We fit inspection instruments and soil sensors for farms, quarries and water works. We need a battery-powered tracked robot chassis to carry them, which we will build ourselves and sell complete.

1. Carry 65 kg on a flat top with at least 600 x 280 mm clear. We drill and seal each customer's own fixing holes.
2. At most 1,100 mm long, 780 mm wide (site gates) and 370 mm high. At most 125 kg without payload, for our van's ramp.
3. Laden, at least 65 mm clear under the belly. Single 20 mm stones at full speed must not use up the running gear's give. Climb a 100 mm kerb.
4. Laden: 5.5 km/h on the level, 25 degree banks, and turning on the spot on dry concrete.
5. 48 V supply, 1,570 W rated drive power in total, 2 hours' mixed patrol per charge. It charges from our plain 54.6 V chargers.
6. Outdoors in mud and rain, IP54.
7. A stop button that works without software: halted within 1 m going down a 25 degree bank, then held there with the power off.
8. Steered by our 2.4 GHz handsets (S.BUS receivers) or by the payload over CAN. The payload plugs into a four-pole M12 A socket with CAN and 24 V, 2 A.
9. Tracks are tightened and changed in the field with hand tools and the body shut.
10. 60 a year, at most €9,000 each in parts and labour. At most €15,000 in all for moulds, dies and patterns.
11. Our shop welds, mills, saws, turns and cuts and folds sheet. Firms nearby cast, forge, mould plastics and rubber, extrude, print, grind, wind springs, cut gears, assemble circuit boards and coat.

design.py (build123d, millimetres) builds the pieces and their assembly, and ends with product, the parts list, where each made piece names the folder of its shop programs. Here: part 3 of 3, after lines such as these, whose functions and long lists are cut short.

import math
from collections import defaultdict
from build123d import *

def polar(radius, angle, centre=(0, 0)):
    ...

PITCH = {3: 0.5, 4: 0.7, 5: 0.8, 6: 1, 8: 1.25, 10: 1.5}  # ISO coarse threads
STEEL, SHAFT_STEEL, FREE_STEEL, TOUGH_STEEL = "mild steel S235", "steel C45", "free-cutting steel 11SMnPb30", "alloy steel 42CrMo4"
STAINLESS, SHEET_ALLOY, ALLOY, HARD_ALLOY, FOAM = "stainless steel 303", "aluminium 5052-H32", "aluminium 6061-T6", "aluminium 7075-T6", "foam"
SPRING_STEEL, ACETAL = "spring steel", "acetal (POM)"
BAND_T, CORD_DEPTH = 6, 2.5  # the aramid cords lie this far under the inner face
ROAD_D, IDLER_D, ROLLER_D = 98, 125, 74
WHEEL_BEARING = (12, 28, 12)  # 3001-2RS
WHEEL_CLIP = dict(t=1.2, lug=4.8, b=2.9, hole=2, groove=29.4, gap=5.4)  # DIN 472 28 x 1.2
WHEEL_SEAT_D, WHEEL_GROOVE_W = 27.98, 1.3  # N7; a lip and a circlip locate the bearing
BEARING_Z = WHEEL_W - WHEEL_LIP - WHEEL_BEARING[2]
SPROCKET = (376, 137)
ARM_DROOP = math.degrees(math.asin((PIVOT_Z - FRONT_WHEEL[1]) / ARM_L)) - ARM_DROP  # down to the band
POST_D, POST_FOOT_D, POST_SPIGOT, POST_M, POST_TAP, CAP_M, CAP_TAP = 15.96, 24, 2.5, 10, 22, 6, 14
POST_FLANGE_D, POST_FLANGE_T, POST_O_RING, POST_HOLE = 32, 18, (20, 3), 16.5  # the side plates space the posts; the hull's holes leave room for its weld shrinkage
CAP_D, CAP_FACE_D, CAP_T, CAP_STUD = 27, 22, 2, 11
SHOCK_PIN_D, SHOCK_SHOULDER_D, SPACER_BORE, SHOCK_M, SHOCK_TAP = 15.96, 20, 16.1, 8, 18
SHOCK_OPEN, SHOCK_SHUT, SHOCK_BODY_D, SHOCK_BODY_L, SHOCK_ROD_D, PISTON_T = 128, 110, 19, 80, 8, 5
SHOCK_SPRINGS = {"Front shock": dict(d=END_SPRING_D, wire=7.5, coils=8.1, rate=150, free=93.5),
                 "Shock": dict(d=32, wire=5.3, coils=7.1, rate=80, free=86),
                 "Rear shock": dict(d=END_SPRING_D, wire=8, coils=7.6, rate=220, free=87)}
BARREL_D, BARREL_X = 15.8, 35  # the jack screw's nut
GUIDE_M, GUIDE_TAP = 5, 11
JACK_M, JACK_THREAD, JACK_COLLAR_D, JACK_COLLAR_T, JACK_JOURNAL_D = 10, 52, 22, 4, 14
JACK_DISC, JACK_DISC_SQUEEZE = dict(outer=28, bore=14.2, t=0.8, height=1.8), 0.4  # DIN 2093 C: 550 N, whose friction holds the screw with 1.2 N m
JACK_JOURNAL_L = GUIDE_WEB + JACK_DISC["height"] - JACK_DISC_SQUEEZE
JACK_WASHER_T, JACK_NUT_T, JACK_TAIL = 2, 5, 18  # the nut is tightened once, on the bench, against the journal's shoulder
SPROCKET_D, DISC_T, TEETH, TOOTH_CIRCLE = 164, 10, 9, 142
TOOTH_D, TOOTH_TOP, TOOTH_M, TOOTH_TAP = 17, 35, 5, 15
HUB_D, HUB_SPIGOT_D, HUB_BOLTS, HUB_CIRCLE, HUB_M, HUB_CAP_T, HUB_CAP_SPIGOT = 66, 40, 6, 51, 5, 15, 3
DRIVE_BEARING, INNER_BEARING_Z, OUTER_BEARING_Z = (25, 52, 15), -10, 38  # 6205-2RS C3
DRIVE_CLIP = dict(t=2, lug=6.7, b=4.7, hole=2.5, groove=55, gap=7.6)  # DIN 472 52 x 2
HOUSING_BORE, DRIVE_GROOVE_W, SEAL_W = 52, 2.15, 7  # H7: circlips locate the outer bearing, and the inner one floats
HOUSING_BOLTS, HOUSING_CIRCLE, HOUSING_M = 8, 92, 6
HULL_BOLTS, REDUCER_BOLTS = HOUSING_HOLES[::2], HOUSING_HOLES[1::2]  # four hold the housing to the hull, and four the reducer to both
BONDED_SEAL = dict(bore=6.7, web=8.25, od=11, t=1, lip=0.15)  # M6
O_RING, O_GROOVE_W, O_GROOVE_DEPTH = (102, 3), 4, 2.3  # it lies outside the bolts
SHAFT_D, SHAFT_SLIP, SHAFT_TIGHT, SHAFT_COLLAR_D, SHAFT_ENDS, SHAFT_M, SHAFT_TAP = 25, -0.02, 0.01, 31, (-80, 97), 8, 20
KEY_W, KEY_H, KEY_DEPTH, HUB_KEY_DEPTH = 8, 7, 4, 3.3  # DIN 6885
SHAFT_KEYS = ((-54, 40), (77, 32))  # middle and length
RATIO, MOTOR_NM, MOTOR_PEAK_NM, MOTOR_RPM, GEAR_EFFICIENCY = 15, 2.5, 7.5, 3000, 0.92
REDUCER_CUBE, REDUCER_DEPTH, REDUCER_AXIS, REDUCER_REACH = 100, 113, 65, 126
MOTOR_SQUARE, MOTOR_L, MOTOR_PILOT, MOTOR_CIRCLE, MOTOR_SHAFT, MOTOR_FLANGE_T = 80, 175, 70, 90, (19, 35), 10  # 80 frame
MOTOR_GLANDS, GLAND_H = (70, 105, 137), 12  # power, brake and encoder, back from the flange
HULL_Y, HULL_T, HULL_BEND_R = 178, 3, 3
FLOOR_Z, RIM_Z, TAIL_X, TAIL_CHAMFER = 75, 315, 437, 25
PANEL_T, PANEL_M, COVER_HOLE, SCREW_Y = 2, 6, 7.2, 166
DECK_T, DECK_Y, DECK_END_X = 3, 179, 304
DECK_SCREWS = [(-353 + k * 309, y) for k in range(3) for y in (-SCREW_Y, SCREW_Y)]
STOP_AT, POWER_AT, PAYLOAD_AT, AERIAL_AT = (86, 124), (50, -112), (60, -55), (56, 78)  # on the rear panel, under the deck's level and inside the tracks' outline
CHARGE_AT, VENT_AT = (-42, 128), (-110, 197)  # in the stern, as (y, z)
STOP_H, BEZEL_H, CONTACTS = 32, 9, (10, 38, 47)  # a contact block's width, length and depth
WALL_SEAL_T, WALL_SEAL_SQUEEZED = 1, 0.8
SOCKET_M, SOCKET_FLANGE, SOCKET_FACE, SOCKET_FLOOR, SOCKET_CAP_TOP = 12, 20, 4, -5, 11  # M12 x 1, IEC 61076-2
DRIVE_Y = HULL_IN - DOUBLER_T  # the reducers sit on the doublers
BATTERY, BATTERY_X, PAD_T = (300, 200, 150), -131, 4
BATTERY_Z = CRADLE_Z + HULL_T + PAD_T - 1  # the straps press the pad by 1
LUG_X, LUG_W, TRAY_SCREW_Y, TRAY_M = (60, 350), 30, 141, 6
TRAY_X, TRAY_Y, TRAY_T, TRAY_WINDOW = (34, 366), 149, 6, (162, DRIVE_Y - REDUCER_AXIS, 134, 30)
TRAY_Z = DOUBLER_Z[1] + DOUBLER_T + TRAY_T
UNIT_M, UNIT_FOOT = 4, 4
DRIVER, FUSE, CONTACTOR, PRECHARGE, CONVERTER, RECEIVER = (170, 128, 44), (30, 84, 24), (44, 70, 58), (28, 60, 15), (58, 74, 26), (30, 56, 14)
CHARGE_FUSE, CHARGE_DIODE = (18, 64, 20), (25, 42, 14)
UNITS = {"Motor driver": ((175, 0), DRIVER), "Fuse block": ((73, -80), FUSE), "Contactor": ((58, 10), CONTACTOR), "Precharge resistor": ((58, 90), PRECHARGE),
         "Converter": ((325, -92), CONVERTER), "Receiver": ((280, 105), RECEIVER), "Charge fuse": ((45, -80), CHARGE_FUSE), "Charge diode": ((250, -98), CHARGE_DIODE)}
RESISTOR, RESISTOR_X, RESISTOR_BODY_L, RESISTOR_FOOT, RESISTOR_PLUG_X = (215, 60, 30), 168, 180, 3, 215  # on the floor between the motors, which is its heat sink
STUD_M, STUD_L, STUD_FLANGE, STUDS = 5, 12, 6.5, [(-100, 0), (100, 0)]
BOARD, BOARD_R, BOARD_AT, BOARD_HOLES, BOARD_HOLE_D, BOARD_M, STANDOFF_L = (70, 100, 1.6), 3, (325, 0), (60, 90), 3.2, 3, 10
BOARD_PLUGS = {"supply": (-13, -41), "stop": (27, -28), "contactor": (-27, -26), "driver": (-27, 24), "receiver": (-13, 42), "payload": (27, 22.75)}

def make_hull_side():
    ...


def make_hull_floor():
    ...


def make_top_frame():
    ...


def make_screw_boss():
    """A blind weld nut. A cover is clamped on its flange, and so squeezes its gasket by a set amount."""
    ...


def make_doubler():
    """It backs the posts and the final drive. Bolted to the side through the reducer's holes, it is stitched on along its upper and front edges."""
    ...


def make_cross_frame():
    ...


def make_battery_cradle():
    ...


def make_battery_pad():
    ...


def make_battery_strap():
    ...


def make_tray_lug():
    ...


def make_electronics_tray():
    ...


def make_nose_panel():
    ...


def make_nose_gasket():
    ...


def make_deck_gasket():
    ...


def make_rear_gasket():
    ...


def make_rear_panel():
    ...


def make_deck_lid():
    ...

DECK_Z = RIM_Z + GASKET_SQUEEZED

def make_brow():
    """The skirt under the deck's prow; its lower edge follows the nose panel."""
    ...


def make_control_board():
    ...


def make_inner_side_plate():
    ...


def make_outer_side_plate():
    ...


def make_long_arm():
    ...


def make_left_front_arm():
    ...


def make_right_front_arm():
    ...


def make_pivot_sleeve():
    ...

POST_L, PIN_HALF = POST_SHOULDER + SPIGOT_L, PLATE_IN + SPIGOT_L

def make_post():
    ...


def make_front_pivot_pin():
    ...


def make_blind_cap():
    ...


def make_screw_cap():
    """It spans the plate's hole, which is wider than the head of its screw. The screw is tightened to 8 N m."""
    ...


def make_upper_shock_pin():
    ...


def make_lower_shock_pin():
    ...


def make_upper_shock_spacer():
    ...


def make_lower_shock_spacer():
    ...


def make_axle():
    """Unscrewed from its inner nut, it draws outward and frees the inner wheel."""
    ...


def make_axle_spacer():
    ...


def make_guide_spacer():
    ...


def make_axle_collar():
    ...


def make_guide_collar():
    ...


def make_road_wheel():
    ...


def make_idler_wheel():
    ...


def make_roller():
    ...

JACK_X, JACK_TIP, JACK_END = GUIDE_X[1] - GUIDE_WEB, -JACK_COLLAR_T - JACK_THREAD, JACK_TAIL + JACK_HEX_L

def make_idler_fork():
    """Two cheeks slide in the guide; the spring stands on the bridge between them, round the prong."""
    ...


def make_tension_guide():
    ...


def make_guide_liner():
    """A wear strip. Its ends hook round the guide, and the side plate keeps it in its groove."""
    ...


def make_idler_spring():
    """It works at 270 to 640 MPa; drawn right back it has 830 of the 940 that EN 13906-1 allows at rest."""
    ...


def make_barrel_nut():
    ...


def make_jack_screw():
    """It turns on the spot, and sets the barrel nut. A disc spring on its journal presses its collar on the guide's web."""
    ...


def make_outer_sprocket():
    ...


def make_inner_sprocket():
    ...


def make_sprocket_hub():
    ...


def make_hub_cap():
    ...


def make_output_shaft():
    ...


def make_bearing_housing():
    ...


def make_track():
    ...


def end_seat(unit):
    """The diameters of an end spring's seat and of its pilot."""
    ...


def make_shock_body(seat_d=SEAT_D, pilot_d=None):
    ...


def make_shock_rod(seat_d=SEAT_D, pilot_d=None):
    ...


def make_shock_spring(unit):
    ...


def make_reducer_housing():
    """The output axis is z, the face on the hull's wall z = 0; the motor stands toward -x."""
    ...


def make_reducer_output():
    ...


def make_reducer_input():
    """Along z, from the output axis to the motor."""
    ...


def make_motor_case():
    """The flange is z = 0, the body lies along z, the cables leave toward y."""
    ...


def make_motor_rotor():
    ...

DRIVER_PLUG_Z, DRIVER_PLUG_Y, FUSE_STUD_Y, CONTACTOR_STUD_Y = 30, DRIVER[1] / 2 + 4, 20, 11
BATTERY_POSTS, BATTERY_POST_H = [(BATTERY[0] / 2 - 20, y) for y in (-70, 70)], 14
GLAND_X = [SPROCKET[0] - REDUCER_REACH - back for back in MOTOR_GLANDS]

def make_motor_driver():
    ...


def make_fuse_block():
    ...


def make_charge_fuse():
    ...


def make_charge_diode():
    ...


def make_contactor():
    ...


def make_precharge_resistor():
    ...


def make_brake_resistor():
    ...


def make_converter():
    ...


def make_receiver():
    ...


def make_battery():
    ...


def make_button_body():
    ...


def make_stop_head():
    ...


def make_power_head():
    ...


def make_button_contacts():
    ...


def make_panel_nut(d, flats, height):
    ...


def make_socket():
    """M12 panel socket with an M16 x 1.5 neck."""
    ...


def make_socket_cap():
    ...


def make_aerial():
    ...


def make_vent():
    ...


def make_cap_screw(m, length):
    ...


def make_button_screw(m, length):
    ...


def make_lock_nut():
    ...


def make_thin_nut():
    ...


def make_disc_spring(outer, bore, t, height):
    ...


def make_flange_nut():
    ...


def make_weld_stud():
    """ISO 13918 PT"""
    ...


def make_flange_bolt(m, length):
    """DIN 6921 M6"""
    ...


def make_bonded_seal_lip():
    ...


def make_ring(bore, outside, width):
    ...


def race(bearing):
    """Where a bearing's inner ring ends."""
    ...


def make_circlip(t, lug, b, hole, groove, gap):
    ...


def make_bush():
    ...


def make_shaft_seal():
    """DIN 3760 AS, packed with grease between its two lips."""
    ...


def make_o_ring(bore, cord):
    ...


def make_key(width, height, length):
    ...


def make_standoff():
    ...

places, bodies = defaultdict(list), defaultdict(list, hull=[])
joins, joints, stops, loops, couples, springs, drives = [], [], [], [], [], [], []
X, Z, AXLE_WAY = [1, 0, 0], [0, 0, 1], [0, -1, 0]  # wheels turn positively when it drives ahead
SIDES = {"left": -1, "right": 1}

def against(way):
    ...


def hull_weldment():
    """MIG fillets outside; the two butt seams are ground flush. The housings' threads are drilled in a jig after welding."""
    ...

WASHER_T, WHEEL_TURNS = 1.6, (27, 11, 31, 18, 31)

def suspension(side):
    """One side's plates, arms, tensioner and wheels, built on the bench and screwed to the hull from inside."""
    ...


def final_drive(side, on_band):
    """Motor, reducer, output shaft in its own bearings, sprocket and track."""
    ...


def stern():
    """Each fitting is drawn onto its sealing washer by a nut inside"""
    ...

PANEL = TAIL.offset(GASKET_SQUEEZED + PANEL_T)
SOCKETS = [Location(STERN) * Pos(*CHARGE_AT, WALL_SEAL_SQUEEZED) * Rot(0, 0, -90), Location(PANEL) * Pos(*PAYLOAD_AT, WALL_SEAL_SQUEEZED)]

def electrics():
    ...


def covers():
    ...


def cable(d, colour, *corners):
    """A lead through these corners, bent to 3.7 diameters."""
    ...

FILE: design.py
def hop(d, colour, a, b, z):
    return cable(d, colour, a, (*a[:2], z), (*b[:2], z), b)

def lanyard(socket):
    """It ties a cap to its socket"""
    high, reach = SOCKET_CAP_TOP + 8, SOCKET_FLANGE + 6
    corners = (0, SOCKET_CAP_TOP), (0, high), (reach, high), (reach, SOCKET_FACE / 2), (SOCKET_FLANGE / 2, SOCKET_FACE / 2)
    return cable(1.5, "black", *(Plane(socket).from_local_coords((x, 0, z)) for x, z in corners))


def terminal(unit, x, y, z):
    return UNITS[unit][0][0] + x, UNITS[unit][0][1] + y, TRAY_Z + z


def behind(at, x, y, depth):
    """A terminal of a fitting on the rear panel."""
    return tuple(PANEL.from_local_coords((at[0] + x, at[1] + y, WALL_SEAL_SQUEEZED - depth)))


def harness():
    """All inside the hull"""
    plug = {name: (BOARD_AT[0] + x, BOARD_AT[1] + y, TRAY_Z + STANDOFF_L + BOARD[2]) for name, (x, y) in BOARD_PLUGS.items()}
    plus, minus = ((BATTERY_X + x, y, BATTERY_Z + BATTERY[2] + BATTERY_POST_H) for x, y in BATTERY_POSTS)
    fuse_in, fuse_out, fuse_aux = (terminal("Fuse block", 0, y, FUSE[2] + h) for y, h in ((-FUSE_STUD_Y, 8), (FUSE_STUD_Y, 8), (0, 4)))
    relay_in, relay_out = (terminal("Contactor", 0, way * CONTACTOR_STUD_Y, CONTACTOR[2]) for way in (-1, 1))
    driver_plus, driver_minus, driver_return = (terminal("Motor driver", 7 - DRIVER[0] / 2, y, 36) for y in (-20, 18, 26))
    coil, bus = terminal("Contactor", CONTACTOR[0] / 2 + 4, 0, 40), terminal("Motor driver", DRIVER[0] / 2 - 6, 18, 34)
    converter_plus, converter_minus = (terminal("Converter", way * CONVERTER[0] / 2, 2, 13) for way in (1, -1))
    converter_out, s_bus, coax = terminal("Converter", -13, 10, CONVERTER[2]), *(terminal("Receiver", 0, y, RECEIVER[2]) for y in (-8, 8))
    precharge_out, precharge_in = (terminal("Precharge resistor", 0, y, PRECHARGE[2]) for y in (-10, 10))
    precharged = terminal("Contactor", 0, CONTACTOR_STUD_Y + 7.5, CONTACTOR[2] - 5)
    pole, end = CONTACTS[0] / 2, CONTACTS[1] / 2
    power_in, power_out, power_second = (behind(POWER_AT, x, y, 33) for x, y in ((0, -end), (pole, end), (-pole, end)))
    loop, second_in, second_out = behind(STOP_AT, pole, -end, 40), behind(STOP_AT, -pole, -end, 28), behind(STOP_AT, -pole, end, 28)
    payload, payload_bend, aerial, aerial_bend = (behind(at, 0, 0, depth) for at, depth in ((PAYLOAD_AT, 15), (PAYLOAD_AT, 35), (AERIAL_AT, 12), (AERIAL_AT, 26)))
    resistor = RESISTOR_X + RESISTOR_BODY_L / 2, 16, FLOOR_Z + HULL_T + 16
    charge_plus, charge_minus = ((BATTERY_X + BATTERY[0] / 2 + x, CHARGE_AT[0], BATTERY_Z + z) for x, z in ((7, 50), (12, 42)))
    pack_side, diode_side = (terminal("Charge fuse", 0, y, CHARGE_FUSE[2]) for y in (14, -14))
    cathode, anode = (terminal("Charge diode", 0, y, CHARGE_DIODE[2]) for y in (-5, 5))
    inlet_plus, inlet_minus = ((TAIL_X - 14, CHARGE_AT[0], CHARGE_AT[1] + z) for z in (2.5, -2.5))
    low, middle, high, top = (TRAY_Z + z for z in (28, 46, 75, 86))  # levels of the runs over the tray
    motor_y, gland_z, plug_z = DRIVE_Y - REDUCER_AXIS, SPROCKET[1] + MOTOR_SQUARE / 2 + GLAND_H, TRAY_Z + DRIVER_PLUG_Z
    rear, edge, tied, over = TRAY_X[1] + 8, TRAY_Y - 7, TRAY_Z + 1.7, gland_z + 3  # behind the tray, along its edges and on it, and over the motors
    flank = MOTOR_SQUARE / 2 + 2 - motor_y
    return [
        hop(7, "red", plus, fuse_in, high), hop(7, "red", fuse_out, relay_in, top), hop(7, "red", relay_out, driver_plus, top), hop(7, "black", minus, driver_minus, high),
        *(cable(d, colour, (x, s * motor_y, gland_z), (x, s * motor_y, plug_z), (x, s * DRIVER_PLUG_Y, plug_z))  # phases, brake and encoder
          for s in SIDES.values() for x, d, colour in zip(GLAND_X, (9, 4.5, 6), ("orange", "black", "green"))),
        cable(7, "white", resistor, (300, *resistor[1:]), (300, resistor[1], over), (RESISTOR_PLUG_X, resistor[1], over), (RESISTOR_PLUG_X, motor_y, over),
              (RESISTOR_PLUG_X, motor_y, plug_z), (RESISTOR_PLUG_X, DRIVER_PLUG_Y, plug_z)),  # both leads of the brake resistor and of its thermal switch, in silicone
        cable(3, "red", fuse_aux, (*fuse_aux[:2], middle), (98, fuse_aux[1], middle), (105, -edge, low - 8), (135, -edge, tied), (265, -edge, tied),
              (power_in[0], -edge - 15, power_in[2]), power_in),  # 5 A fuse to both poles of the power button
        cable(3, "red", power_out, (power_out[0], -70, power_out[2]), (rear, converter_plus[1], converter_plus[2] + 24), (rear, *converter_plus[1:]), converter_plus),
        cable(3, "red", power_second, (power_second[0], 55, power_second[2]), (second_in[0], 85, second_in[2]), second_in),
        cable(3, "red", second_out, (second_out[0], edge + 20, second_out[2]), (310, edge + 20, low - 8), (270, edge, tied), (120, edge, tied),
              (precharge_in[0], 125, low + 4), (*precharge_in[:2], low + 4), precharge_in),
        cable(3, "red", precharge_out, (*precharge_out[:2], precharged[2]), precharged),
        cable(3, "black", converter_minus, (275, *converter_minus[1:]), (275, converter_minus[1], middle + 9), (*driver_return[:2], middle + 9), driver_return),
        hop(4.5, "black", converter_out, plug["supply"], middle),  # 24 V and its return
        cable(4, "yellow", plug["stop"], (*plug["stop"][:2], low + 2), (rear, 0, low + 2), (rear, 45, low + 2), (loop[0], 80, loop[2]), loop),  # stop loop, out and back
        hop(4, "black", plug["contactor"], coil, middle + 18),  # both leads of the coil
        cable(5.5, "purple", plug["driver"], (*plug["driver"][:2], bus[2]), bus),  # CAN, brake supply and ground
        hop(3, "black", s_bus, plug["receiver"], low + 2),  # S.BUS, 5 V and ground
        cable(4, "grey", payload, payload_bend, (payload_bend[0], -10, payload_bend[2]), (*plug["payload"][:2], payload_bend[2]), plug["payload"]),  # 24 V and CAN
        cable(2.5, "black", aerial, aerial_bend, (*coax[:2], aerial_bend[2]), coax),
        hop(3, "red", charge_plus, pack_side, middle - 6),  # the pack's charge port to its fuse
        cable(3, "red", diode_side, (*diode_side[:2], low + 8), (diode_side[0], 4 - edge, low + 8), (130, 4 - edge, tied), (205, 4 - edge, tied),
              (cathode[0], 4 - edge, low + 2), (*cathode[:2], low + 2), cathode),
        cable(3, "red", anode, (*anode[:2], low + 2), (RESISTOR_PLUG_X, -motor_y, low + 2), (RESISTOR_PLUG_X, -motor_y, over), (RESISTOR_PLUG_X, inlet_plus[1], over),
              (RESISTOR_PLUG_X, *inlet_plus[1:]), inlet_plus),
        cable(3, "black", charge_minus, (55, *charge_minus[1:]), (100, flank, SPROCKET[1]), (190, flank, SPROCKET[1]), (270, *inlet_minus[1:]), inlet_minus),
    ]


def ride(distance, lifted, seconds):
    move = {"roll": distance}
    for side in SIDES:
        move[f"{side} sprocket"] = math.degrees(distance / (SPROCKET_D / 2 + CORD_DEPTH))
        for k in (1, 2, 3, 4):
            move[f"{side} arm {k}"] = 6 if k == lifted else -ARM_DROOP * (k > 1)
        move.update({f"{side} road wheel {k} {which}": math.degrees(distance / (ROAD_D / 2 + CORD_DEPTH)) for k in (2, 3, 4) for which in ("outer", "inner")})
    return {"move": move, "seconds": seconds}


def copies(piece, shape):
    return [place * shape for place in places[piece]]


def made(folder, material, finish, **more):
    return {"folder": folder, "material": material, "finish": finish, **more}


def bought(name, material=None, finish=None, grams=None, **more):
    return {"bought": name, **{k: v for k, v in dict(material=material, finish=finish, grams=grams).items() if v}, **more}


def thread(male, d, start, end, pitch=None):
    return {"male": male, "d": d, "pitch": pitch or PITCH[d], "from": list(start), "to": list(end)}


def axial(male, d, z0, z1, pitch=None):
    return thread(male, d, (0, 0, z0), (0, 0, z1), pitch)


if __name__ == "__main__":
    order = hull_weldment()
    for side in SIDES:
        mounting, outer_wheels, on_band = suspension(side)
        order += mounting + final_drive(side, on_band) + outer_wheels
    order += stern() + electrics() + covers()

    assembly = Compound(children=[
        *copies("Hull floor", make_hull_floor()),  # Hull floor
        *copies("Top frame", make_top_frame()),  # Top frame
        *copies("Hull side", make_hull_side()),  # Hull side
        *copies("Doubler", make_doubler()),  # Doubler
        *copies("Cross frame", make_cross_frame()),  # Cross frame
        *copies("Battery cradle", make_battery_cradle()),  # Battery cradle
        *copies("Tray lug", make_tray_lug()),  # Tray lug
        *copies("Screw boss", make_screw_boss()),  # Screw boss
        *copies("Weld stud", make_weld_stud()),  # Weld stud
        *copies("Nose panel", make_nose_panel()),  # Nose panel
        *copies("Rear panel", make_rear_panel()),  # Rear panel
        *copies("Deck lid", make_deck_lid()),  # Deck lid
        *copies("Brow", make_brow()),  # Brow
        *copies("Nose gasket", make_nose_gasket()),  # Nose gasket
        *copies("Rear gasket", make_rear_gasket()),  # Rear gasket
        *copies("Deck gasket", make_deck_gasket()),  # Deck gasket
        *copies("Panel screw with thread lock", make_cap_screw(PANEL_M, 10)),  # Panel screw with thread lock
        *copies("Deck screw with thread lock", make_button_screw(PANEL_M, 10)),  # Deck screw with thread lock
        *copies("Inner side plate", make_inner_side_plate()),  # Inner side plate
        *copies("Outer side plate", make_outer_side_plate()),  # Outer side plate
        *copies("Post", make_post()),  # Post
        *copies("Post O-ring", make_o_ring(*POST_O_RING)),  # Post O-ring
        *copies("Post screw with thread lock", make_cap_screw(POST_M, 25)),  # Post screw with thread lock
        *copies("Front pivot pin", make_front_pivot_pin()),  # Front pivot pin
        *copies("Blind cap", make_blind_cap()),  # Blind cap
        *copies("Screw cap", make_screw_cap()),  # Screw cap
        *copies("Cap screw with thread lock", make_cap_screw(CAP_M, 12)),  # Cap screw with thread lock
        *copies("Long arm", make_long_arm()),  # Long arm
        *copies("Left front arm", make_left_front_arm()),  # Left front arm
        *copies("Right front arm", make_right_front_arm()),  # Right front arm
        *copies("Pivot sleeve", make_pivot_sleeve()),  # Pivot sleeve
        *copies("Pivot bush", make_bush()),  # Pivot bush
        *copies("Upper shock pin", make_upper_shock_pin()),  # Upper shock pin
        *copies("Lower shock pin", make_lower_shock_pin()),  # Lower shock pin
        *copies("Upper shock spacer", make_upper_shock_spacer()),  # Upper shock spacer
        *copies("Lower shock spacer", make_lower_shock_spacer()),  # Lower shock spacer
        *copies("Shock screw with thread lock", make_button_screw(SHOCK_M, 16)),  # Shock screw with thread lock
        *copies("Shock washer", make_ring(8.4, 16, WASHER_T)),  # Shock washer
        *copies("Shock body", make_shock_body()),  # Shock body
        *copies("Shock rod", make_shock_rod()),  # Shock rod
        *copies("Shock spring", make_shock_spring("Shock")),  # Shock spring
        *copies("Front shock body", make_shock_body(*end_seat("Front shock"))),  # Front shock body
        *copies("Front shock rod", make_shock_rod(*end_seat("Front shock"))),  # Front shock rod
        *copies("Front shock spring", make_shock_spring("Front shock")),  # Front shock spring
        *copies("Rear shock body", make_shock_body(*end_seat("Rear shock"))),  # Rear shock body
        *copies("Rear shock rod", make_shock_rod(*end_seat("Rear shock"))),  # Rear shock rod
        *copies("Rear shock spring", make_shock_spring("Rear shock")),  # Rear shock spring
        *copies("Axle", make_axle()),  # Axle
        *copies("Axle spacer", make_axle_spacer()),  # Axle spacer
        *copies("Guide spacer", make_guide_spacer()),  # Guide spacer
        *copies("Axle collar", make_axle_collar()),  # Axle collar
        *copies("Guide collar", make_guide_collar()),  # Guide collar
        *copies("Axle nut", make_lock_nut()),  # Axle nut
        *copies("Road wheel", make_road_wheel()),  # Road wheel
        *copies("Idler wheel", make_idler_wheel()),  # Idler wheel
        *copies("Roller", make_roller()),  # Roller
        *copies("Wheel bearing inner ring", make_ring(WHEEL_BEARING[0], race(WHEEL_BEARING), WHEEL_BEARING[2])),  # Wheel bearing inner ring
        *copies("Wheel bearing outer ring", make_ring(race(WHEEL_BEARING) + 0.06, *WHEEL_BEARING[1:])),  # Wheel bearing outer ring
        *copies("Wheel circlip", make_circlip(**WHEEL_CLIP)),  # Wheel circlip
        *copies("Tension guide", make_tension_guide()),  # Tension guide
        *copies("Guide screw with thread lock", make_button_screw(GUIDE_M, 12)),  # Guide screw with thread lock
        *copies("Guide liner", make_guide_liner()),  # Guide liner
        *copies("Idler fork", make_idler_fork()),  # Idler fork
        *copies("Idler spring", make_idler_spring()),  # Idler spring
        *copies("Barrel nut", make_barrel_nut()),  # Barrel nut
        *copies("Jack screw", make_jack_screw()),  # Jack screw
        *copies("Jack disc spring", make_disc_spring(**JACK_DISC)),  # Jack disc spring
        *copies("Jack washer", make_ring(10.5, 20, JACK_WASHER_T)),  # Jack washer
        *copies("Jack lock nut", make_thin_nut()),  # Jack lock nut
        *copies("Track", make_track()),  # Track
        *copies("Outer sprocket", make_outer_sprocket()),  # Outer sprocket
        *copies("Inner sprocket", make_inner_sprocket()),  # Inner sprocket
        *copies("Tooth screw with thread lock", make_cap_screw(TOOTH_M, 30)),  # Tooth screw with thread lock
        *copies("Sprocket hub", make_sprocket_hub()),  # Sprocket hub
        *copies("Hub cap", make_hub_cap()),  # Hub cap
        *copies("Hub screw with thread lock", make_cap_screw(HUB_M, 45)),  # Hub screw with thread lock
        *copies("Shaft screw with thread lock", make_cap_screw(SHAFT_M, 35)),  # Shaft screw with thread lock
        *copies("Output shaft", make_output_shaft()),  # Output shaft
        *copies("Reducer key", make_key(KEY_W, KEY_H, SHAFT_KEYS[0][1])),  # Reducer key
        *copies("Hub key", make_key(KEY_W, KEY_H, SHAFT_KEYS[1][1])),  # Hub key
        *copies("Bearing housing", make_bearing_housing()),  # Bearing housing
        *copies("Drive bearing inner ring", make_ring(DRIVE_BEARING[0], race(DRIVE_BEARING), DRIVE_BEARING[2])),  # Drive bearing inner ring
        *copies("Drive bearing outer ring", make_ring(race(DRIVE_BEARING) + 0.06, *DRIVE_BEARING[1:])),  # Drive bearing outer ring
        *copies("Housing circlip", make_circlip(**DRIVE_CLIP)),  # Housing circlip
        *copies("Shaft seal", make_shaft_seal()),  # Shaft seal
        *copies("Housing O-ring", make_o_ring(*O_RING)),  # Housing O-ring
        *copies("Bonded seal ring", make_ring(BONDED_SEAL["web"], BONDED_SEAL["od"], BONDED_SEAL["t"])),  # Bonded seal ring
        *copies("Bonded seal lip", make_bonded_seal_lip()),  # Bonded seal lip
        *copies("Housing bolt with thread lock", make_flange_bolt(HOUSING_M, 20)),  # Housing bolt with thread lock
        *copies("Reducer bolt with thread lock", make_flange_bolt(HOUSING_M, 30)),  # Reducer bolt with thread lock
        *copies("Reducer housing", make_reducer_housing()),  # Reducer housing
        *copies("Reducer output", make_reducer_output()),  # Reducer output
        *copies("Reducer input", make_reducer_input()),  # Reducer input
        *copies("Motor case", make_motor_case()),  # Motor case
        *copies("Motor rotor", make_motor_rotor()),  # Motor rotor
        *copies("Motor key", make_key(6, 6, 25)),  # Motor key
        *copies("Motor screw with thread lock", make_cap_screw(5, 20)),  # Motor screw with thread lock
        *copies("Electronics tray", make_electronics_tray()),  # Electronics tray
        *copies("Tray screw with thread lock", make_cap_screw(TRAY_M, 12)),  # Tray screw with thread lock
        *copies("Motor driver", make_motor_driver()),  # Motor driver
        *copies("Fuse block", make_fuse_block()),  # Fuse block
        *copies("Charge fuse", make_charge_fuse()),  # Charge fuse
        *copies("Charge diode", make_charge_diode()),  # Charge diode
        *copies("Contactor", make_contactor()),  # Contactor
        *copies("Precharge resistor", make_precharge_resistor()),  # Precharge resistor
        *copies("Brake resistor", make_brake_resistor()),  # Brake resistor
        *copies("Resistor nut", make_flange_nut()),  # Resistor nut
        *copies("Converter", make_converter()),  # Converter
        *copies("Receiver", make_receiver()),  # Receiver
        *copies("Unit screw with nylon patch", make_cap_screw(UNIT_M, 10)),  # Unit screw with nylon patch
        *copies("Control board", make_control_board()),  # Control board
        *copies("Board standoff", make_standoff()),  # Board standoff
        *copies("Board screw", make_cap_screw(3, 6)),  # Board screw
        *copies("Battery", make_battery()),  # Battery
        *copies("Battery pad", make_battery_pad()),  # Battery pad
        *copies("Battery strap", make_battery_strap()),  # Battery strap
        *copies("Strap screw with thread lock", make_cap_screw(PANEL_M, 10)),  # Strap screw with thread lock
        *copies("Stop button body", make_button_body()),  # Stop button body
        *copies("Stop button head", make_stop_head()),  # Stop button head
        *copies("Stop button nut", make_panel_nut(22, 26, 6)),  # Stop button nut
        *copies("Stop button contacts", make_button_contacts()),  # Stop button contacts
        *copies("Power button body", make_button_body()),  # Power button body
        *copies("Power button head", make_power_head()),  # Power button head
        *copies("Power button nut", make_panel_nut(22, 26, 6)),  # Power button nut
        *copies("Power button contacts", make_button_contacts()),  # Power button contacts
        *copies("Charge socket", make_socket()),  # Charge socket
        *copies("Payload socket", make_socket()),  # Payload socket
        *copies("Socket cap", make_socket_cap()),  # Socket cap
        *copies("Socket nut", make_panel_nut(16, 19, 2.8)),  # Socket nut
        *copies("Aerial", make_aerial()),  # Aerial
        *copies("Aerial nut", make_panel_nut(6.35, 8, 2)),  # Aerial nut
        *copies("Vent", make_vent()),  # Vent
        *copies("Vent nut", make_panel_nut(12, 15, 2.8)),  # Vent nut
        *copies("Switch seal", make_ring(22, 30, WALL_SEAL_T)),  # Switch seal
        *copies("Socket seal", make_ring(16, 20, WALL_SEAL_T)),  # Socket seal
        *copies("Aerial seal", make_ring(6.4, 11, WALL_SEAL_T)),  # Aerial seal
        *copies("Vent seal", make_ring(12, 17, WALL_SEAL_T)),  # Vent seal
    ])

    HULL_PAINT, BLACK, GREY, SILVER, ZINC = "#2e2e30 paint", "black anodised", "#363638 anodised aluminium", "aluminium", "zinc steel"
    FRONT_UNIT, SHOCK, REAR_UNIT = (f"coil-over hydraulic shock absorber, {SHOCK_OPEN} between eyes, stroke {SHOCK_OPEN - SHOCK_SHUT}, "
                                    f"peened chrome-silicon spring {spring['rate']} N/mm, free length {spring['free']}, wire {spring['wire']}" for spring in SHOCK_SPRINGS.values())
    BONDED = "bonded seal M6, 6.7 x 11 x 1, nitrile, 400 bar"
    REDUCER = f"right-angle planetary and bevel reducer {RATIO}:1, 100 frame, hollow shaft 25, 130 N m"
    MOTOR = "brushless servo motor 48 V 785 W, 2.5 N m, 7.5 N m peak, 3000 rpm, 80 flange, with 24 V holding brake 5 N m (4 N m slipping, 800 J a stop) and 2500-line encoder"
    WHEEL_BALLS, DRIVE_BALLS = "double-row ball bearing 3001-2RS, 12 x 28 x 12", "ball bearing 6205-2RS C3, 25 x 52 x 15"
    STOP = "low mushroom emergency stop switch, 22 mm bore, 40 mm head, twist release, 2 NC, 10 A, IP65"
    POWER = "flush latching push button switch, 22 mm bore, 2 NO, 10 A, IP65"
    SOCKET_THREADS = [axial(True, 16, -15, 0, 1.5), axial(False, SOCKET_M, SOCKET_FACE, SOCKET_FLOOR, 1)]
    product = {
        "name": "Tracked robot chassis, 65 kg payload",
        "yearly": 60,
        "pieces": {
            "Hull floor": made("hull_floor", STEEL, HULL_PAINT),
            "Top frame": made("top_frame", STEEL, HULL_PAINT),
            "Hull side": made("hull_side", STEEL, HULL_PAINT),
            "Doubler": made("doubler", STEEL, HULL_PAINT),
            "Cross frame": made("cross_frame", STEEL, HULL_PAINT),
            "Battery cradle": made("battery_cradle", STEEL, HULL_PAINT),
            "Tray lug": made("tray_lug", STEEL, HULL_PAINT),
            "Screw boss": made("screw_boss", STEEL, HULL_PAINT),
            "Weld stud": bought("weld stud M5 x 12, ISO 13918 PT, steel 4.8, copper plated", STEEL, "copper plated steel", 1.62, threads=[axial(True, STUD_M, 2, STUD_L)]),
            "Nose panel": made("nose_panel", STEEL, HULL_PAINT),
            "Rear panel": made("rear_panel", STEEL, HULL_PAINT),
            "Deck lid": made("deck_lid", STEEL, HULL_PAINT),
            "Brow": made("brow", STEEL, HULL_PAINT),
            "Nose gasket": made("nose_gasket", FOAM, "black foam"),
            "Rear gasket": made("rear_gasket", FOAM, "black foam"),
            "Deck gasket": made("deck_gasket", FOAM, "black foam"),
            "Panel screw with thread lock": bought("ISO4762 M6x10", finish=ZINC),
            "Deck screw with thread lock": bought("ISO7380 M6x10", finish="blackened steel"),
            "Inner side plate": made("inner_side_plate", ALLOY, SILVER),
            "Outer side plate": made("outer_side_plate", ALLOY, SILVER),
            "Post": made("post", STAINLESS, "stainless steel", threads=[axial(False, CAP_M, POST_L, POST_L - CAP_TAP), axial(False, POST_M, -POST_SPIGOT, POST_TAP - POST_SPIGOT)]),
            "Post O-ring": bought("ORING 20x3"),
            "Post screw with thread lock": bought("ISO4762 M10x25"),
            "Front pivot pin": made("front_pivot_pin", STAINLESS, "stainless steel", threads=[axial(False, CAP_M, way * PIN_HALF, way * (PIN_HALF - CAP_TAP)) for way in (-1, 1)]),
            "Blind cap": made("blind_cap", HARD_ALLOY, BLACK, threads=[axial(True, CAP_M, 0, -CAP_STUD)]),
            "Screw cap": made("screw_cap", HARD_ALLOY, BLACK),
            "Cap screw with thread lock": bought("ISO4762 M6x12", finish=ZINC),
            "Long arm": made("long_arm", HARD_ALLOY, SILVER),
            "Left front arm": made("left_front_arm", HARD_ALLOY, SILVER),
            "Right front arm": made("right_front_arm", HARD_ALLOY, SILVER),
            "Pivot sleeve": made("pivot_sleeve", ALLOY, BLACK),
            "Pivot bush": bought("flanged composite bush 16 x 18 x 12, flange 24", "mild steel strip with sintered bronze and PTFE lining", "tin-plated steel", 6.29),
            "Upper shock pin": made("upper_shock_pin", TOUGH_STEEL, ZINC),
            "Lower shock pin": made("lower_shock_pin", TOUGH_STEEL, ZINC),
            "Upper shock spacer": made("upper_shock_spacer", ALLOY, SILVER),
            "Lower shock spacer": made("lower_shock_spacer", ALLOY, SILVER),
            "Shock screw with thread lock": bought("ISO7380 M8x16", finish=ZINC),
            "Shock washer": bought("ISO7089 M8", finish=ZINC),
            "Shock body": bought(SHOCK, "aluminium", "#c01820 paint", 85),
            "Shock rod": bought(SHOCK, "steel", "#c01820 paint", 55),
            "Shock spring": bought(SHOCK, "spring steel", "#7a1016 paint", 103),
            "Front shock body": bought(FRONT_UNIT, "aluminium", "#c01820 paint", 93),
            "Front shock rod": bought(FRONT_UNIT, "steel", "#c01820 paint", 81),
            "Front shock spring": bought(FRONT_UNIT, "spring steel", "#7a1016 paint", 284),
            "Rear shock body": bought(REAR_UNIT, "aluminium", "#c01820 paint", 92),
            "Rear shock rod": bought(REAR_UNIT, "steel", "#c01820 paint", 78),
            "Rear shock spring": bought(REAR_UNIT, "spring steel", "#7a1016 paint", 298),
            "Axle": made("axle", SHAFT_STEEL, ZINC),
            "Axle spacer": made("axle_spacer", ALLOY, SILVER),
            "Guide spacer": made("guide_spacer", ALLOY, SILVER),
            "Axle collar": made("axle_collar", FREE_STEEL, ZINC),
            "Guide collar": made("guide_collar", FREE_STEEL, ZINC),
            "Axle nut": bought("ISO7040 M10", finish=ZINC),
            "Road wheel": made("road_wheel", ALLOY, BLACK),
            "Idler wheel": made("idler_wheel", ALLOY, BLACK),
            "Roller": made("roller", ALLOY, GREY),
            "Wheel bearing inner ring": bought(WHEEL_BALLS, "bearing steel", "steel", 11),
            "Wheel bearing outer ring": bought(WHEEL_BALLS, "bearing steel", "black rubber", 21),
            "Wheel circlip": bought("bore circlip DIN 472 28 x 1.2, groove 29.4 x 1.3", "spring steel", "blackened spring steel", 1.777),
            "Tension guide": made("tension_guide", ALLOY, SILVER),
            "Guide screw with thread lock": bought("ISO7380 M5x12", finish=ZINC),
            "Guide liner": made("guide_liner", ACETAL, "black plastic"),
            "Idler fork": made("idler_fork", ALLOY, SILVER),
            "Idler spring": made("idler_spring", SPRING_STEEL, "black paint"),
            "Barrel nut": made("barrel_nut", STAINLESS, "stainless steel", threads=[thread(False, JACK_M, (BARREL_D / 2, 0, 0), (-BARREL_D / 2, 0, 0))]),
            "Jack screw": made("jack_screw", SHAFT_STEEL, ZINC, threads=[axial(True, JACK_M, -JACK_COLLAR_T, JACK_TIP), axial(True, JACK_M, JACK_JOURNAL_L, JACK_TAIL)]),
            "Jack disc spring": bought("disc spring DIN 2093 C, 28 x 14.2 x 0.8, stainless, 740 N", "stainless spring steel 301", "stainless steel", 2.9, flexible=True),
            "Jack washer": bought("ISO7089 M10", finish=ZINC),
            "Jack lock nut": bought("ISO4035 M10", finish=ZINC),
            "Track": bought("endless rubber track belt 150 x 59 x 36, aramid cords, two rows of drive lugs", "rubber", "black rubber", 4600),
            "Outer sprocket": made("outer_sprocket", ALLOY, GREY),
            "Inner sprocket": made("inner_sprocket", ALLOY, GREY),
            "Tooth screw with thread lock": bought("ISO4762 M5x30", finish=ZINC),
            "Sprocket hub": made("sprocket_hub", SHAFT_STEEL, ZINC),
            "Hub cap": made("hub_cap", ALLOY, BLACK),
            "Hub screw with thread lock": bought("ISO4762 M5x45", finish=ZINC),
            "Shaft screw with thread lock": bought("ISO4762 M8x35", finish=ZINC),
            "Output shaft": made("output_shaft", TOUGH_STEEL, "blackened steel"),
            "Reducer key": bought("parallel key DIN6885 A 8 x 7 x 40, steel C45", SHAFT_STEEL, "bright steel", 16.83),
            "Hub key": bought("parallel key DIN6885 A 8 x 7 x 32, steel C45", SHAFT_STEEL, "bright steel", 13.31),
            "Bearing housing": made("bearing_housing", ALLOY, BLACK),
            "Drive bearing inner ring": bought(DRIVE_BALLS, "bearing steel", "steel", 40),
            "Drive bearing outer ring": bought(DRIVE_BALLS, "bearing steel", "steel", 88),
            "Housing circlip": bought("bore circlip DIN 472 52 x 2, groove 55 x 2.15", "spring steel", "blackened spring steel", 8.768),
            "Shaft seal": bought("rotary shaft seal 35 x 52 x 7, type AS, nbr", "rubber", "black rubber", 17.9),
            "Housing O-ring": bought("ORING 102x3"),
            "Bonded seal ring": bought(BONDED, ZINC, ZINC, 0.32),
            "Bonded seal lip": bought(BONDED, "rubber", "black rubber", 0.023),
            "Housing bolt with thread lock": bought("hex flange bolt M6 x 20, class 8.8, zinc plated, DIN 6921", "steel, class 8.8", ZINC, 8.9, threads=[axial(True, HOUSING_M, -2, -20)]),
            "Reducer bolt with thread lock": bought("hex flange bolt M6 x 30, class 8.8, zinc plated, DIN 6921", "steel, class 8.8", ZINC, 11.1, threads=[axial(True, HOUSING_M, -12, -30)]),
            "Reducer housing": bought(REDUCER, "aluminium", "#2f5f9e paint", 3700, threads=[
                *(thread(False, HOUSING_M, (*p, 0), (*p, -15)) for p in REDUCER_BOLTS),
                *(thread(False, 5, (-REDUCER_REACH, y, z), (14 - REDUCER_REACH, y, z)) for y, z in (polar(MOTOR_CIRCLE / 2, 45 + 90 * k, (0, -REDUCER_AXIS)) for k in range(4)))]),
            "Reducer output": bought(REDUCER, "steel", "steel", 1150),
            "Reducer input": bought(REDUCER, "steel", "steel", 450),
            "Motor case": bought(MOTOR, "aluminium", "black paint", 2750),
            "Motor rotor": bought(MOTOR, "steel", "steel", 1050),
            "Motor key": bought("parallel key DIN6885 A 6 x 6 x 25, steel C45", SHAFT_STEEL, "bright steel", 6.7),
            "Motor screw with thread lock": bought("ISO4762 M5x20"),
            "Electronics tray": made("electronics_tray", SHEET_ALLOY, SILVER),
            "Tray screw with thread lock": bought("ISO4762 M6x12"),
            "Motor driver": bought("two-channel servo driver 48 V, 2 x 25 A, 60 A peak, supply limited to 2 x 45 A, brake chopper 55 V 25 A, CAN, encoder inputs, two brake outputs with 39 V clamps", "aluminium", "black paint", 1100),
            "Fuse block": bought("fuse block 58 V with 60 A main fuse and 5 A auxiliary fuse", "pa6", "black plastic", 110),
            "Charge fuse": bought("blade fuse holder with 10 A fuse, 58 V, breaks 1000 A", "pa6", "black plastic", 25),
            "Charge diode": bought("Schottky diode module 100 V, 60 A, insulated base", "epoxy", "black plastic", 30),
            "Contactor": bought("DC contactor 100 A, coil 24 V 6 W", "pa6", "grey plastic", 220),
            "Precharge resistor": bought("aluminium-clad resistor 47 ohm, 25 W", "aluminium", "gold anodised", 20),
            "Brake resistor": bought("aluminium-clad brake resistor 2.2 ohm, 300 W, 1.5 kW for 60 s, with thermal switch", "aluminium", "aluminium", 750),
            "Resistor nut": bought("serrated flange nut M5, class 8, zinc plated, DIN 6923", "steel, class 8", ZINC, 2.1, threads=[axial(False, STUD_M, 0, 5)]),
            "Converter": bought("DC-DC converter 48 V to 24 V, 5 A", "aluminium", "aluminium", 200),
            "Receiver": bought("radio receiver 2.4 GHz, 5 V, S.BUS, with aerial socket", "abs", "black plastic", 20),
            "Unit screw with nylon patch": bought("ISO4762 M4x10"),
            "Control board": made("control_board", "FR4", "green plastic"),
            "Board standoff": bought("brass board pillar M3 x 10, male and female", "brass", "brass", 2.23, threads=[axial(True, 3, -0.75, -6), axial(False, 3, STANDOFF_L, STANDOFF_L - 6)]),
            "Board screw": bought("ISO4762 M3x6"),
            "Battery": bought("lithium battery pack 48 V 30 Ah, 60 A, 100 A peak, charge 30 A, with protection board and thermistor", "abs", "#24509a plastic", 11500),
            "Battery pad": made("battery_pad", FOAM, "black foam"),
            "Battery strap": made("battery_strap", STEEL, ZINC),

            "Strap screw with thread lock": bought("ISO4762 M6x10"),
            "Stop button body": bought(STOP, "pa6", "yellow plastic", 14, threads=[axial(True, 22, -13, -0.5, 1.5)]),
            "Stop button head": bought(STOP, "pa6", "red plastic", 14),
            "Stop button nut": bought(STOP, "pa6", "grey plastic", 4, threads=[axial(False, 22, -6, 0, 1.5)]),
            "Stop button contacts": bought(STOP, "pa6", "grey plastic", 28),
            "Power button body": bought(POWER, "pa6", "black plastic", 14, threads=[axial(True, 22, -13, -0.5, 1.5)]),
            "Power button head": bought(POWER, "pa6", "green plastic", 2),
            "Power button nut": bought(POWER, "pa6", "grey plastic", 4, threads=[axial(False, 22, -6, 0, 1.5)]),
            "Power button contacts": bought(POWER, "pa6", "grey plastic", 28),
            "Charge socket": bought("sealed power panel socket M12 T, 4 poles, 63 V, 12 A", "brass, nickel plated", "nickel", 21, threads=SOCKET_THREADS),
            "Payload socket": bought("sealed panel socket M12 A, 4 poles, 250 V, 4 A", "brass, nickel plated", "nickel", 21, threads=SOCKET_THREADS),
            "Socket cap": bought("protective screw cap M12 x 1 for a panel socket, with sealing ring and lanyard, IP67", "pa6", "black plastic", 2.5,
                                 threads=[axial(True, SOCKET_M, SOCKET_FACE, SOCKET_FLOOR + 2, 1)]),
            "Socket nut": bought("panel nut M16x1.5", "brass, nickel plated", "nickel", 2.6, threads=[axial(False, 16, -2.8, 0, 1.5)]),
            "Aerial": bought("external stub antenna 2.4 GHz on a sealed SMA bulkhead connector", "abs", "black plastic", 9, threads=[axial(True, 6.35, -12, 0, 0.706)]),
            "Aerial nut": bought("SMA panel nut 1/4-36", "brass, nickel plated", "nickel", 0.4, threads=[axial(False, 6.35, -2, 0, 0.706)]),
            "Vent": bought("membrane breather vent M12x1.5, IP67", "pa6", "black plastic", 3, threads=[axial(True, 12, -10, 0, 1.5)]),
            "Vent nut": bought("panel nut M12x1.5", "brass, nickel plated", "nickel", 1.9, threads=[axial(False, 12, -2.8, 0, 1.5)]),
            "Switch seal": bought("flat sealing washer 22 x 30 x 1, NBR", "rubber NBR", "black rubber", 0.4),
            "Socket seal": bought("flat sealing washer 16 x 20 x 1, NBR", "rubber NBR", "black rubber", 0.15),
            "Aerial seal": bought("flat sealing washer 6.4 x 11 x 1, NBR", "rubber NBR", "black rubber", 0.1),
            "Vent seal": bought("flat sealing washer 12 x 17 x 1, NBR", "rubber NBR", "black rubber", 0.15),
        },
        "bodies": bodies, "joins": joins, "joints": joints, "stops": stops, "loops": loops, "couples": couples, "springs": springs, "drives": drives,
        "rolls": {"along": against(X), "wheels": []},
        "tools": [{"on": "Deck lid-1", "at": [DECK_SCREWS[2][0], 0, DECK_Z + DECK_T], "payload_kg": 65}],
        "carries": [{"on": ["Deck lid-1"], "newtons": 640}],
        # 48 V: battery, 60 A, 100 A peak -> 60 A fuse -> contactor -> driver, on 10 mm2. The driver draws 2 x 19 A rated, and limits its supply to 2 x 45 A:
        # the peak torque (2 x 57 A in the phases, on 4 mm2) holds to three quarters of the top speed.
        # Braking returns 25 A at most, which the battery takes. Over 55 V (battery full, or contactor open) the driver's chopper burns it in the brake resistor, on 2.5 mm2.
        # 48 V, 5 A fuse -> power button. One pole -> converter; the other -> the stop button's second contact -> precharge resistor (1 A) -> driver, which is dead when off or stopped.
        # Charging: socket, 8 A from a plain 54.6 V charger -> diode, which leaves the socket dead -> 10 A fuse, 150 mm from the pack -> the battery's own charge port, on 1.5 mm2.
        # 24 V: converter, 5 A -> control board -> payload socket (2 A), and through the stop button's first contact to the contactor's coil (0.25 A) and both brakes (1.2 A).
        # 5 V and 3.3 V: made on the control board, 0.3 A, for its controllers, its two CAN transceivers and the receiver.
        # Each motor's phases, brake and encoder have a cable of their own to their channel of the driver, which takes its commands by CAN. The payload has a bus of its own.
        "cables": [*harness(), *map(lanyard, SOCKETS)],
        "order": order,
        "tolerances": {**{piece: {"features": [{"at": [0, 0, BEARING_Z + 6], "d": WHEEL_SEAT_D, "size": "JS7"}]} for piece in ("Road wheel", "Idler wheel", "Roller")},
                       "Bearing housing": {"features": [{"at": [0, 0, z + 7], "d": HOUSING_BORE, "size": "H7"} for z in (INNER_BEARING_Z, OUTER_BEARING_Z)]}},
        "show": [ride(0, 0, 0.6), ride(250, 0, 1), *(ride(250 + 130 * k, k, 0.45) for k in (1, 2, 3, 4)), ride(900, 0, 0.6), ride(0, 0, 2)],
        "spec": {"size": [960, 700, 330], "grams": 105000, "volts": 48, "watts": 1570, "ip": 54, "run_hours": 2, "use": "vehicle, outdoor",
                 "loads": [{"joint": drive["joint"], "newton_metres": drive["peak"]} for drive in drives]},
    }
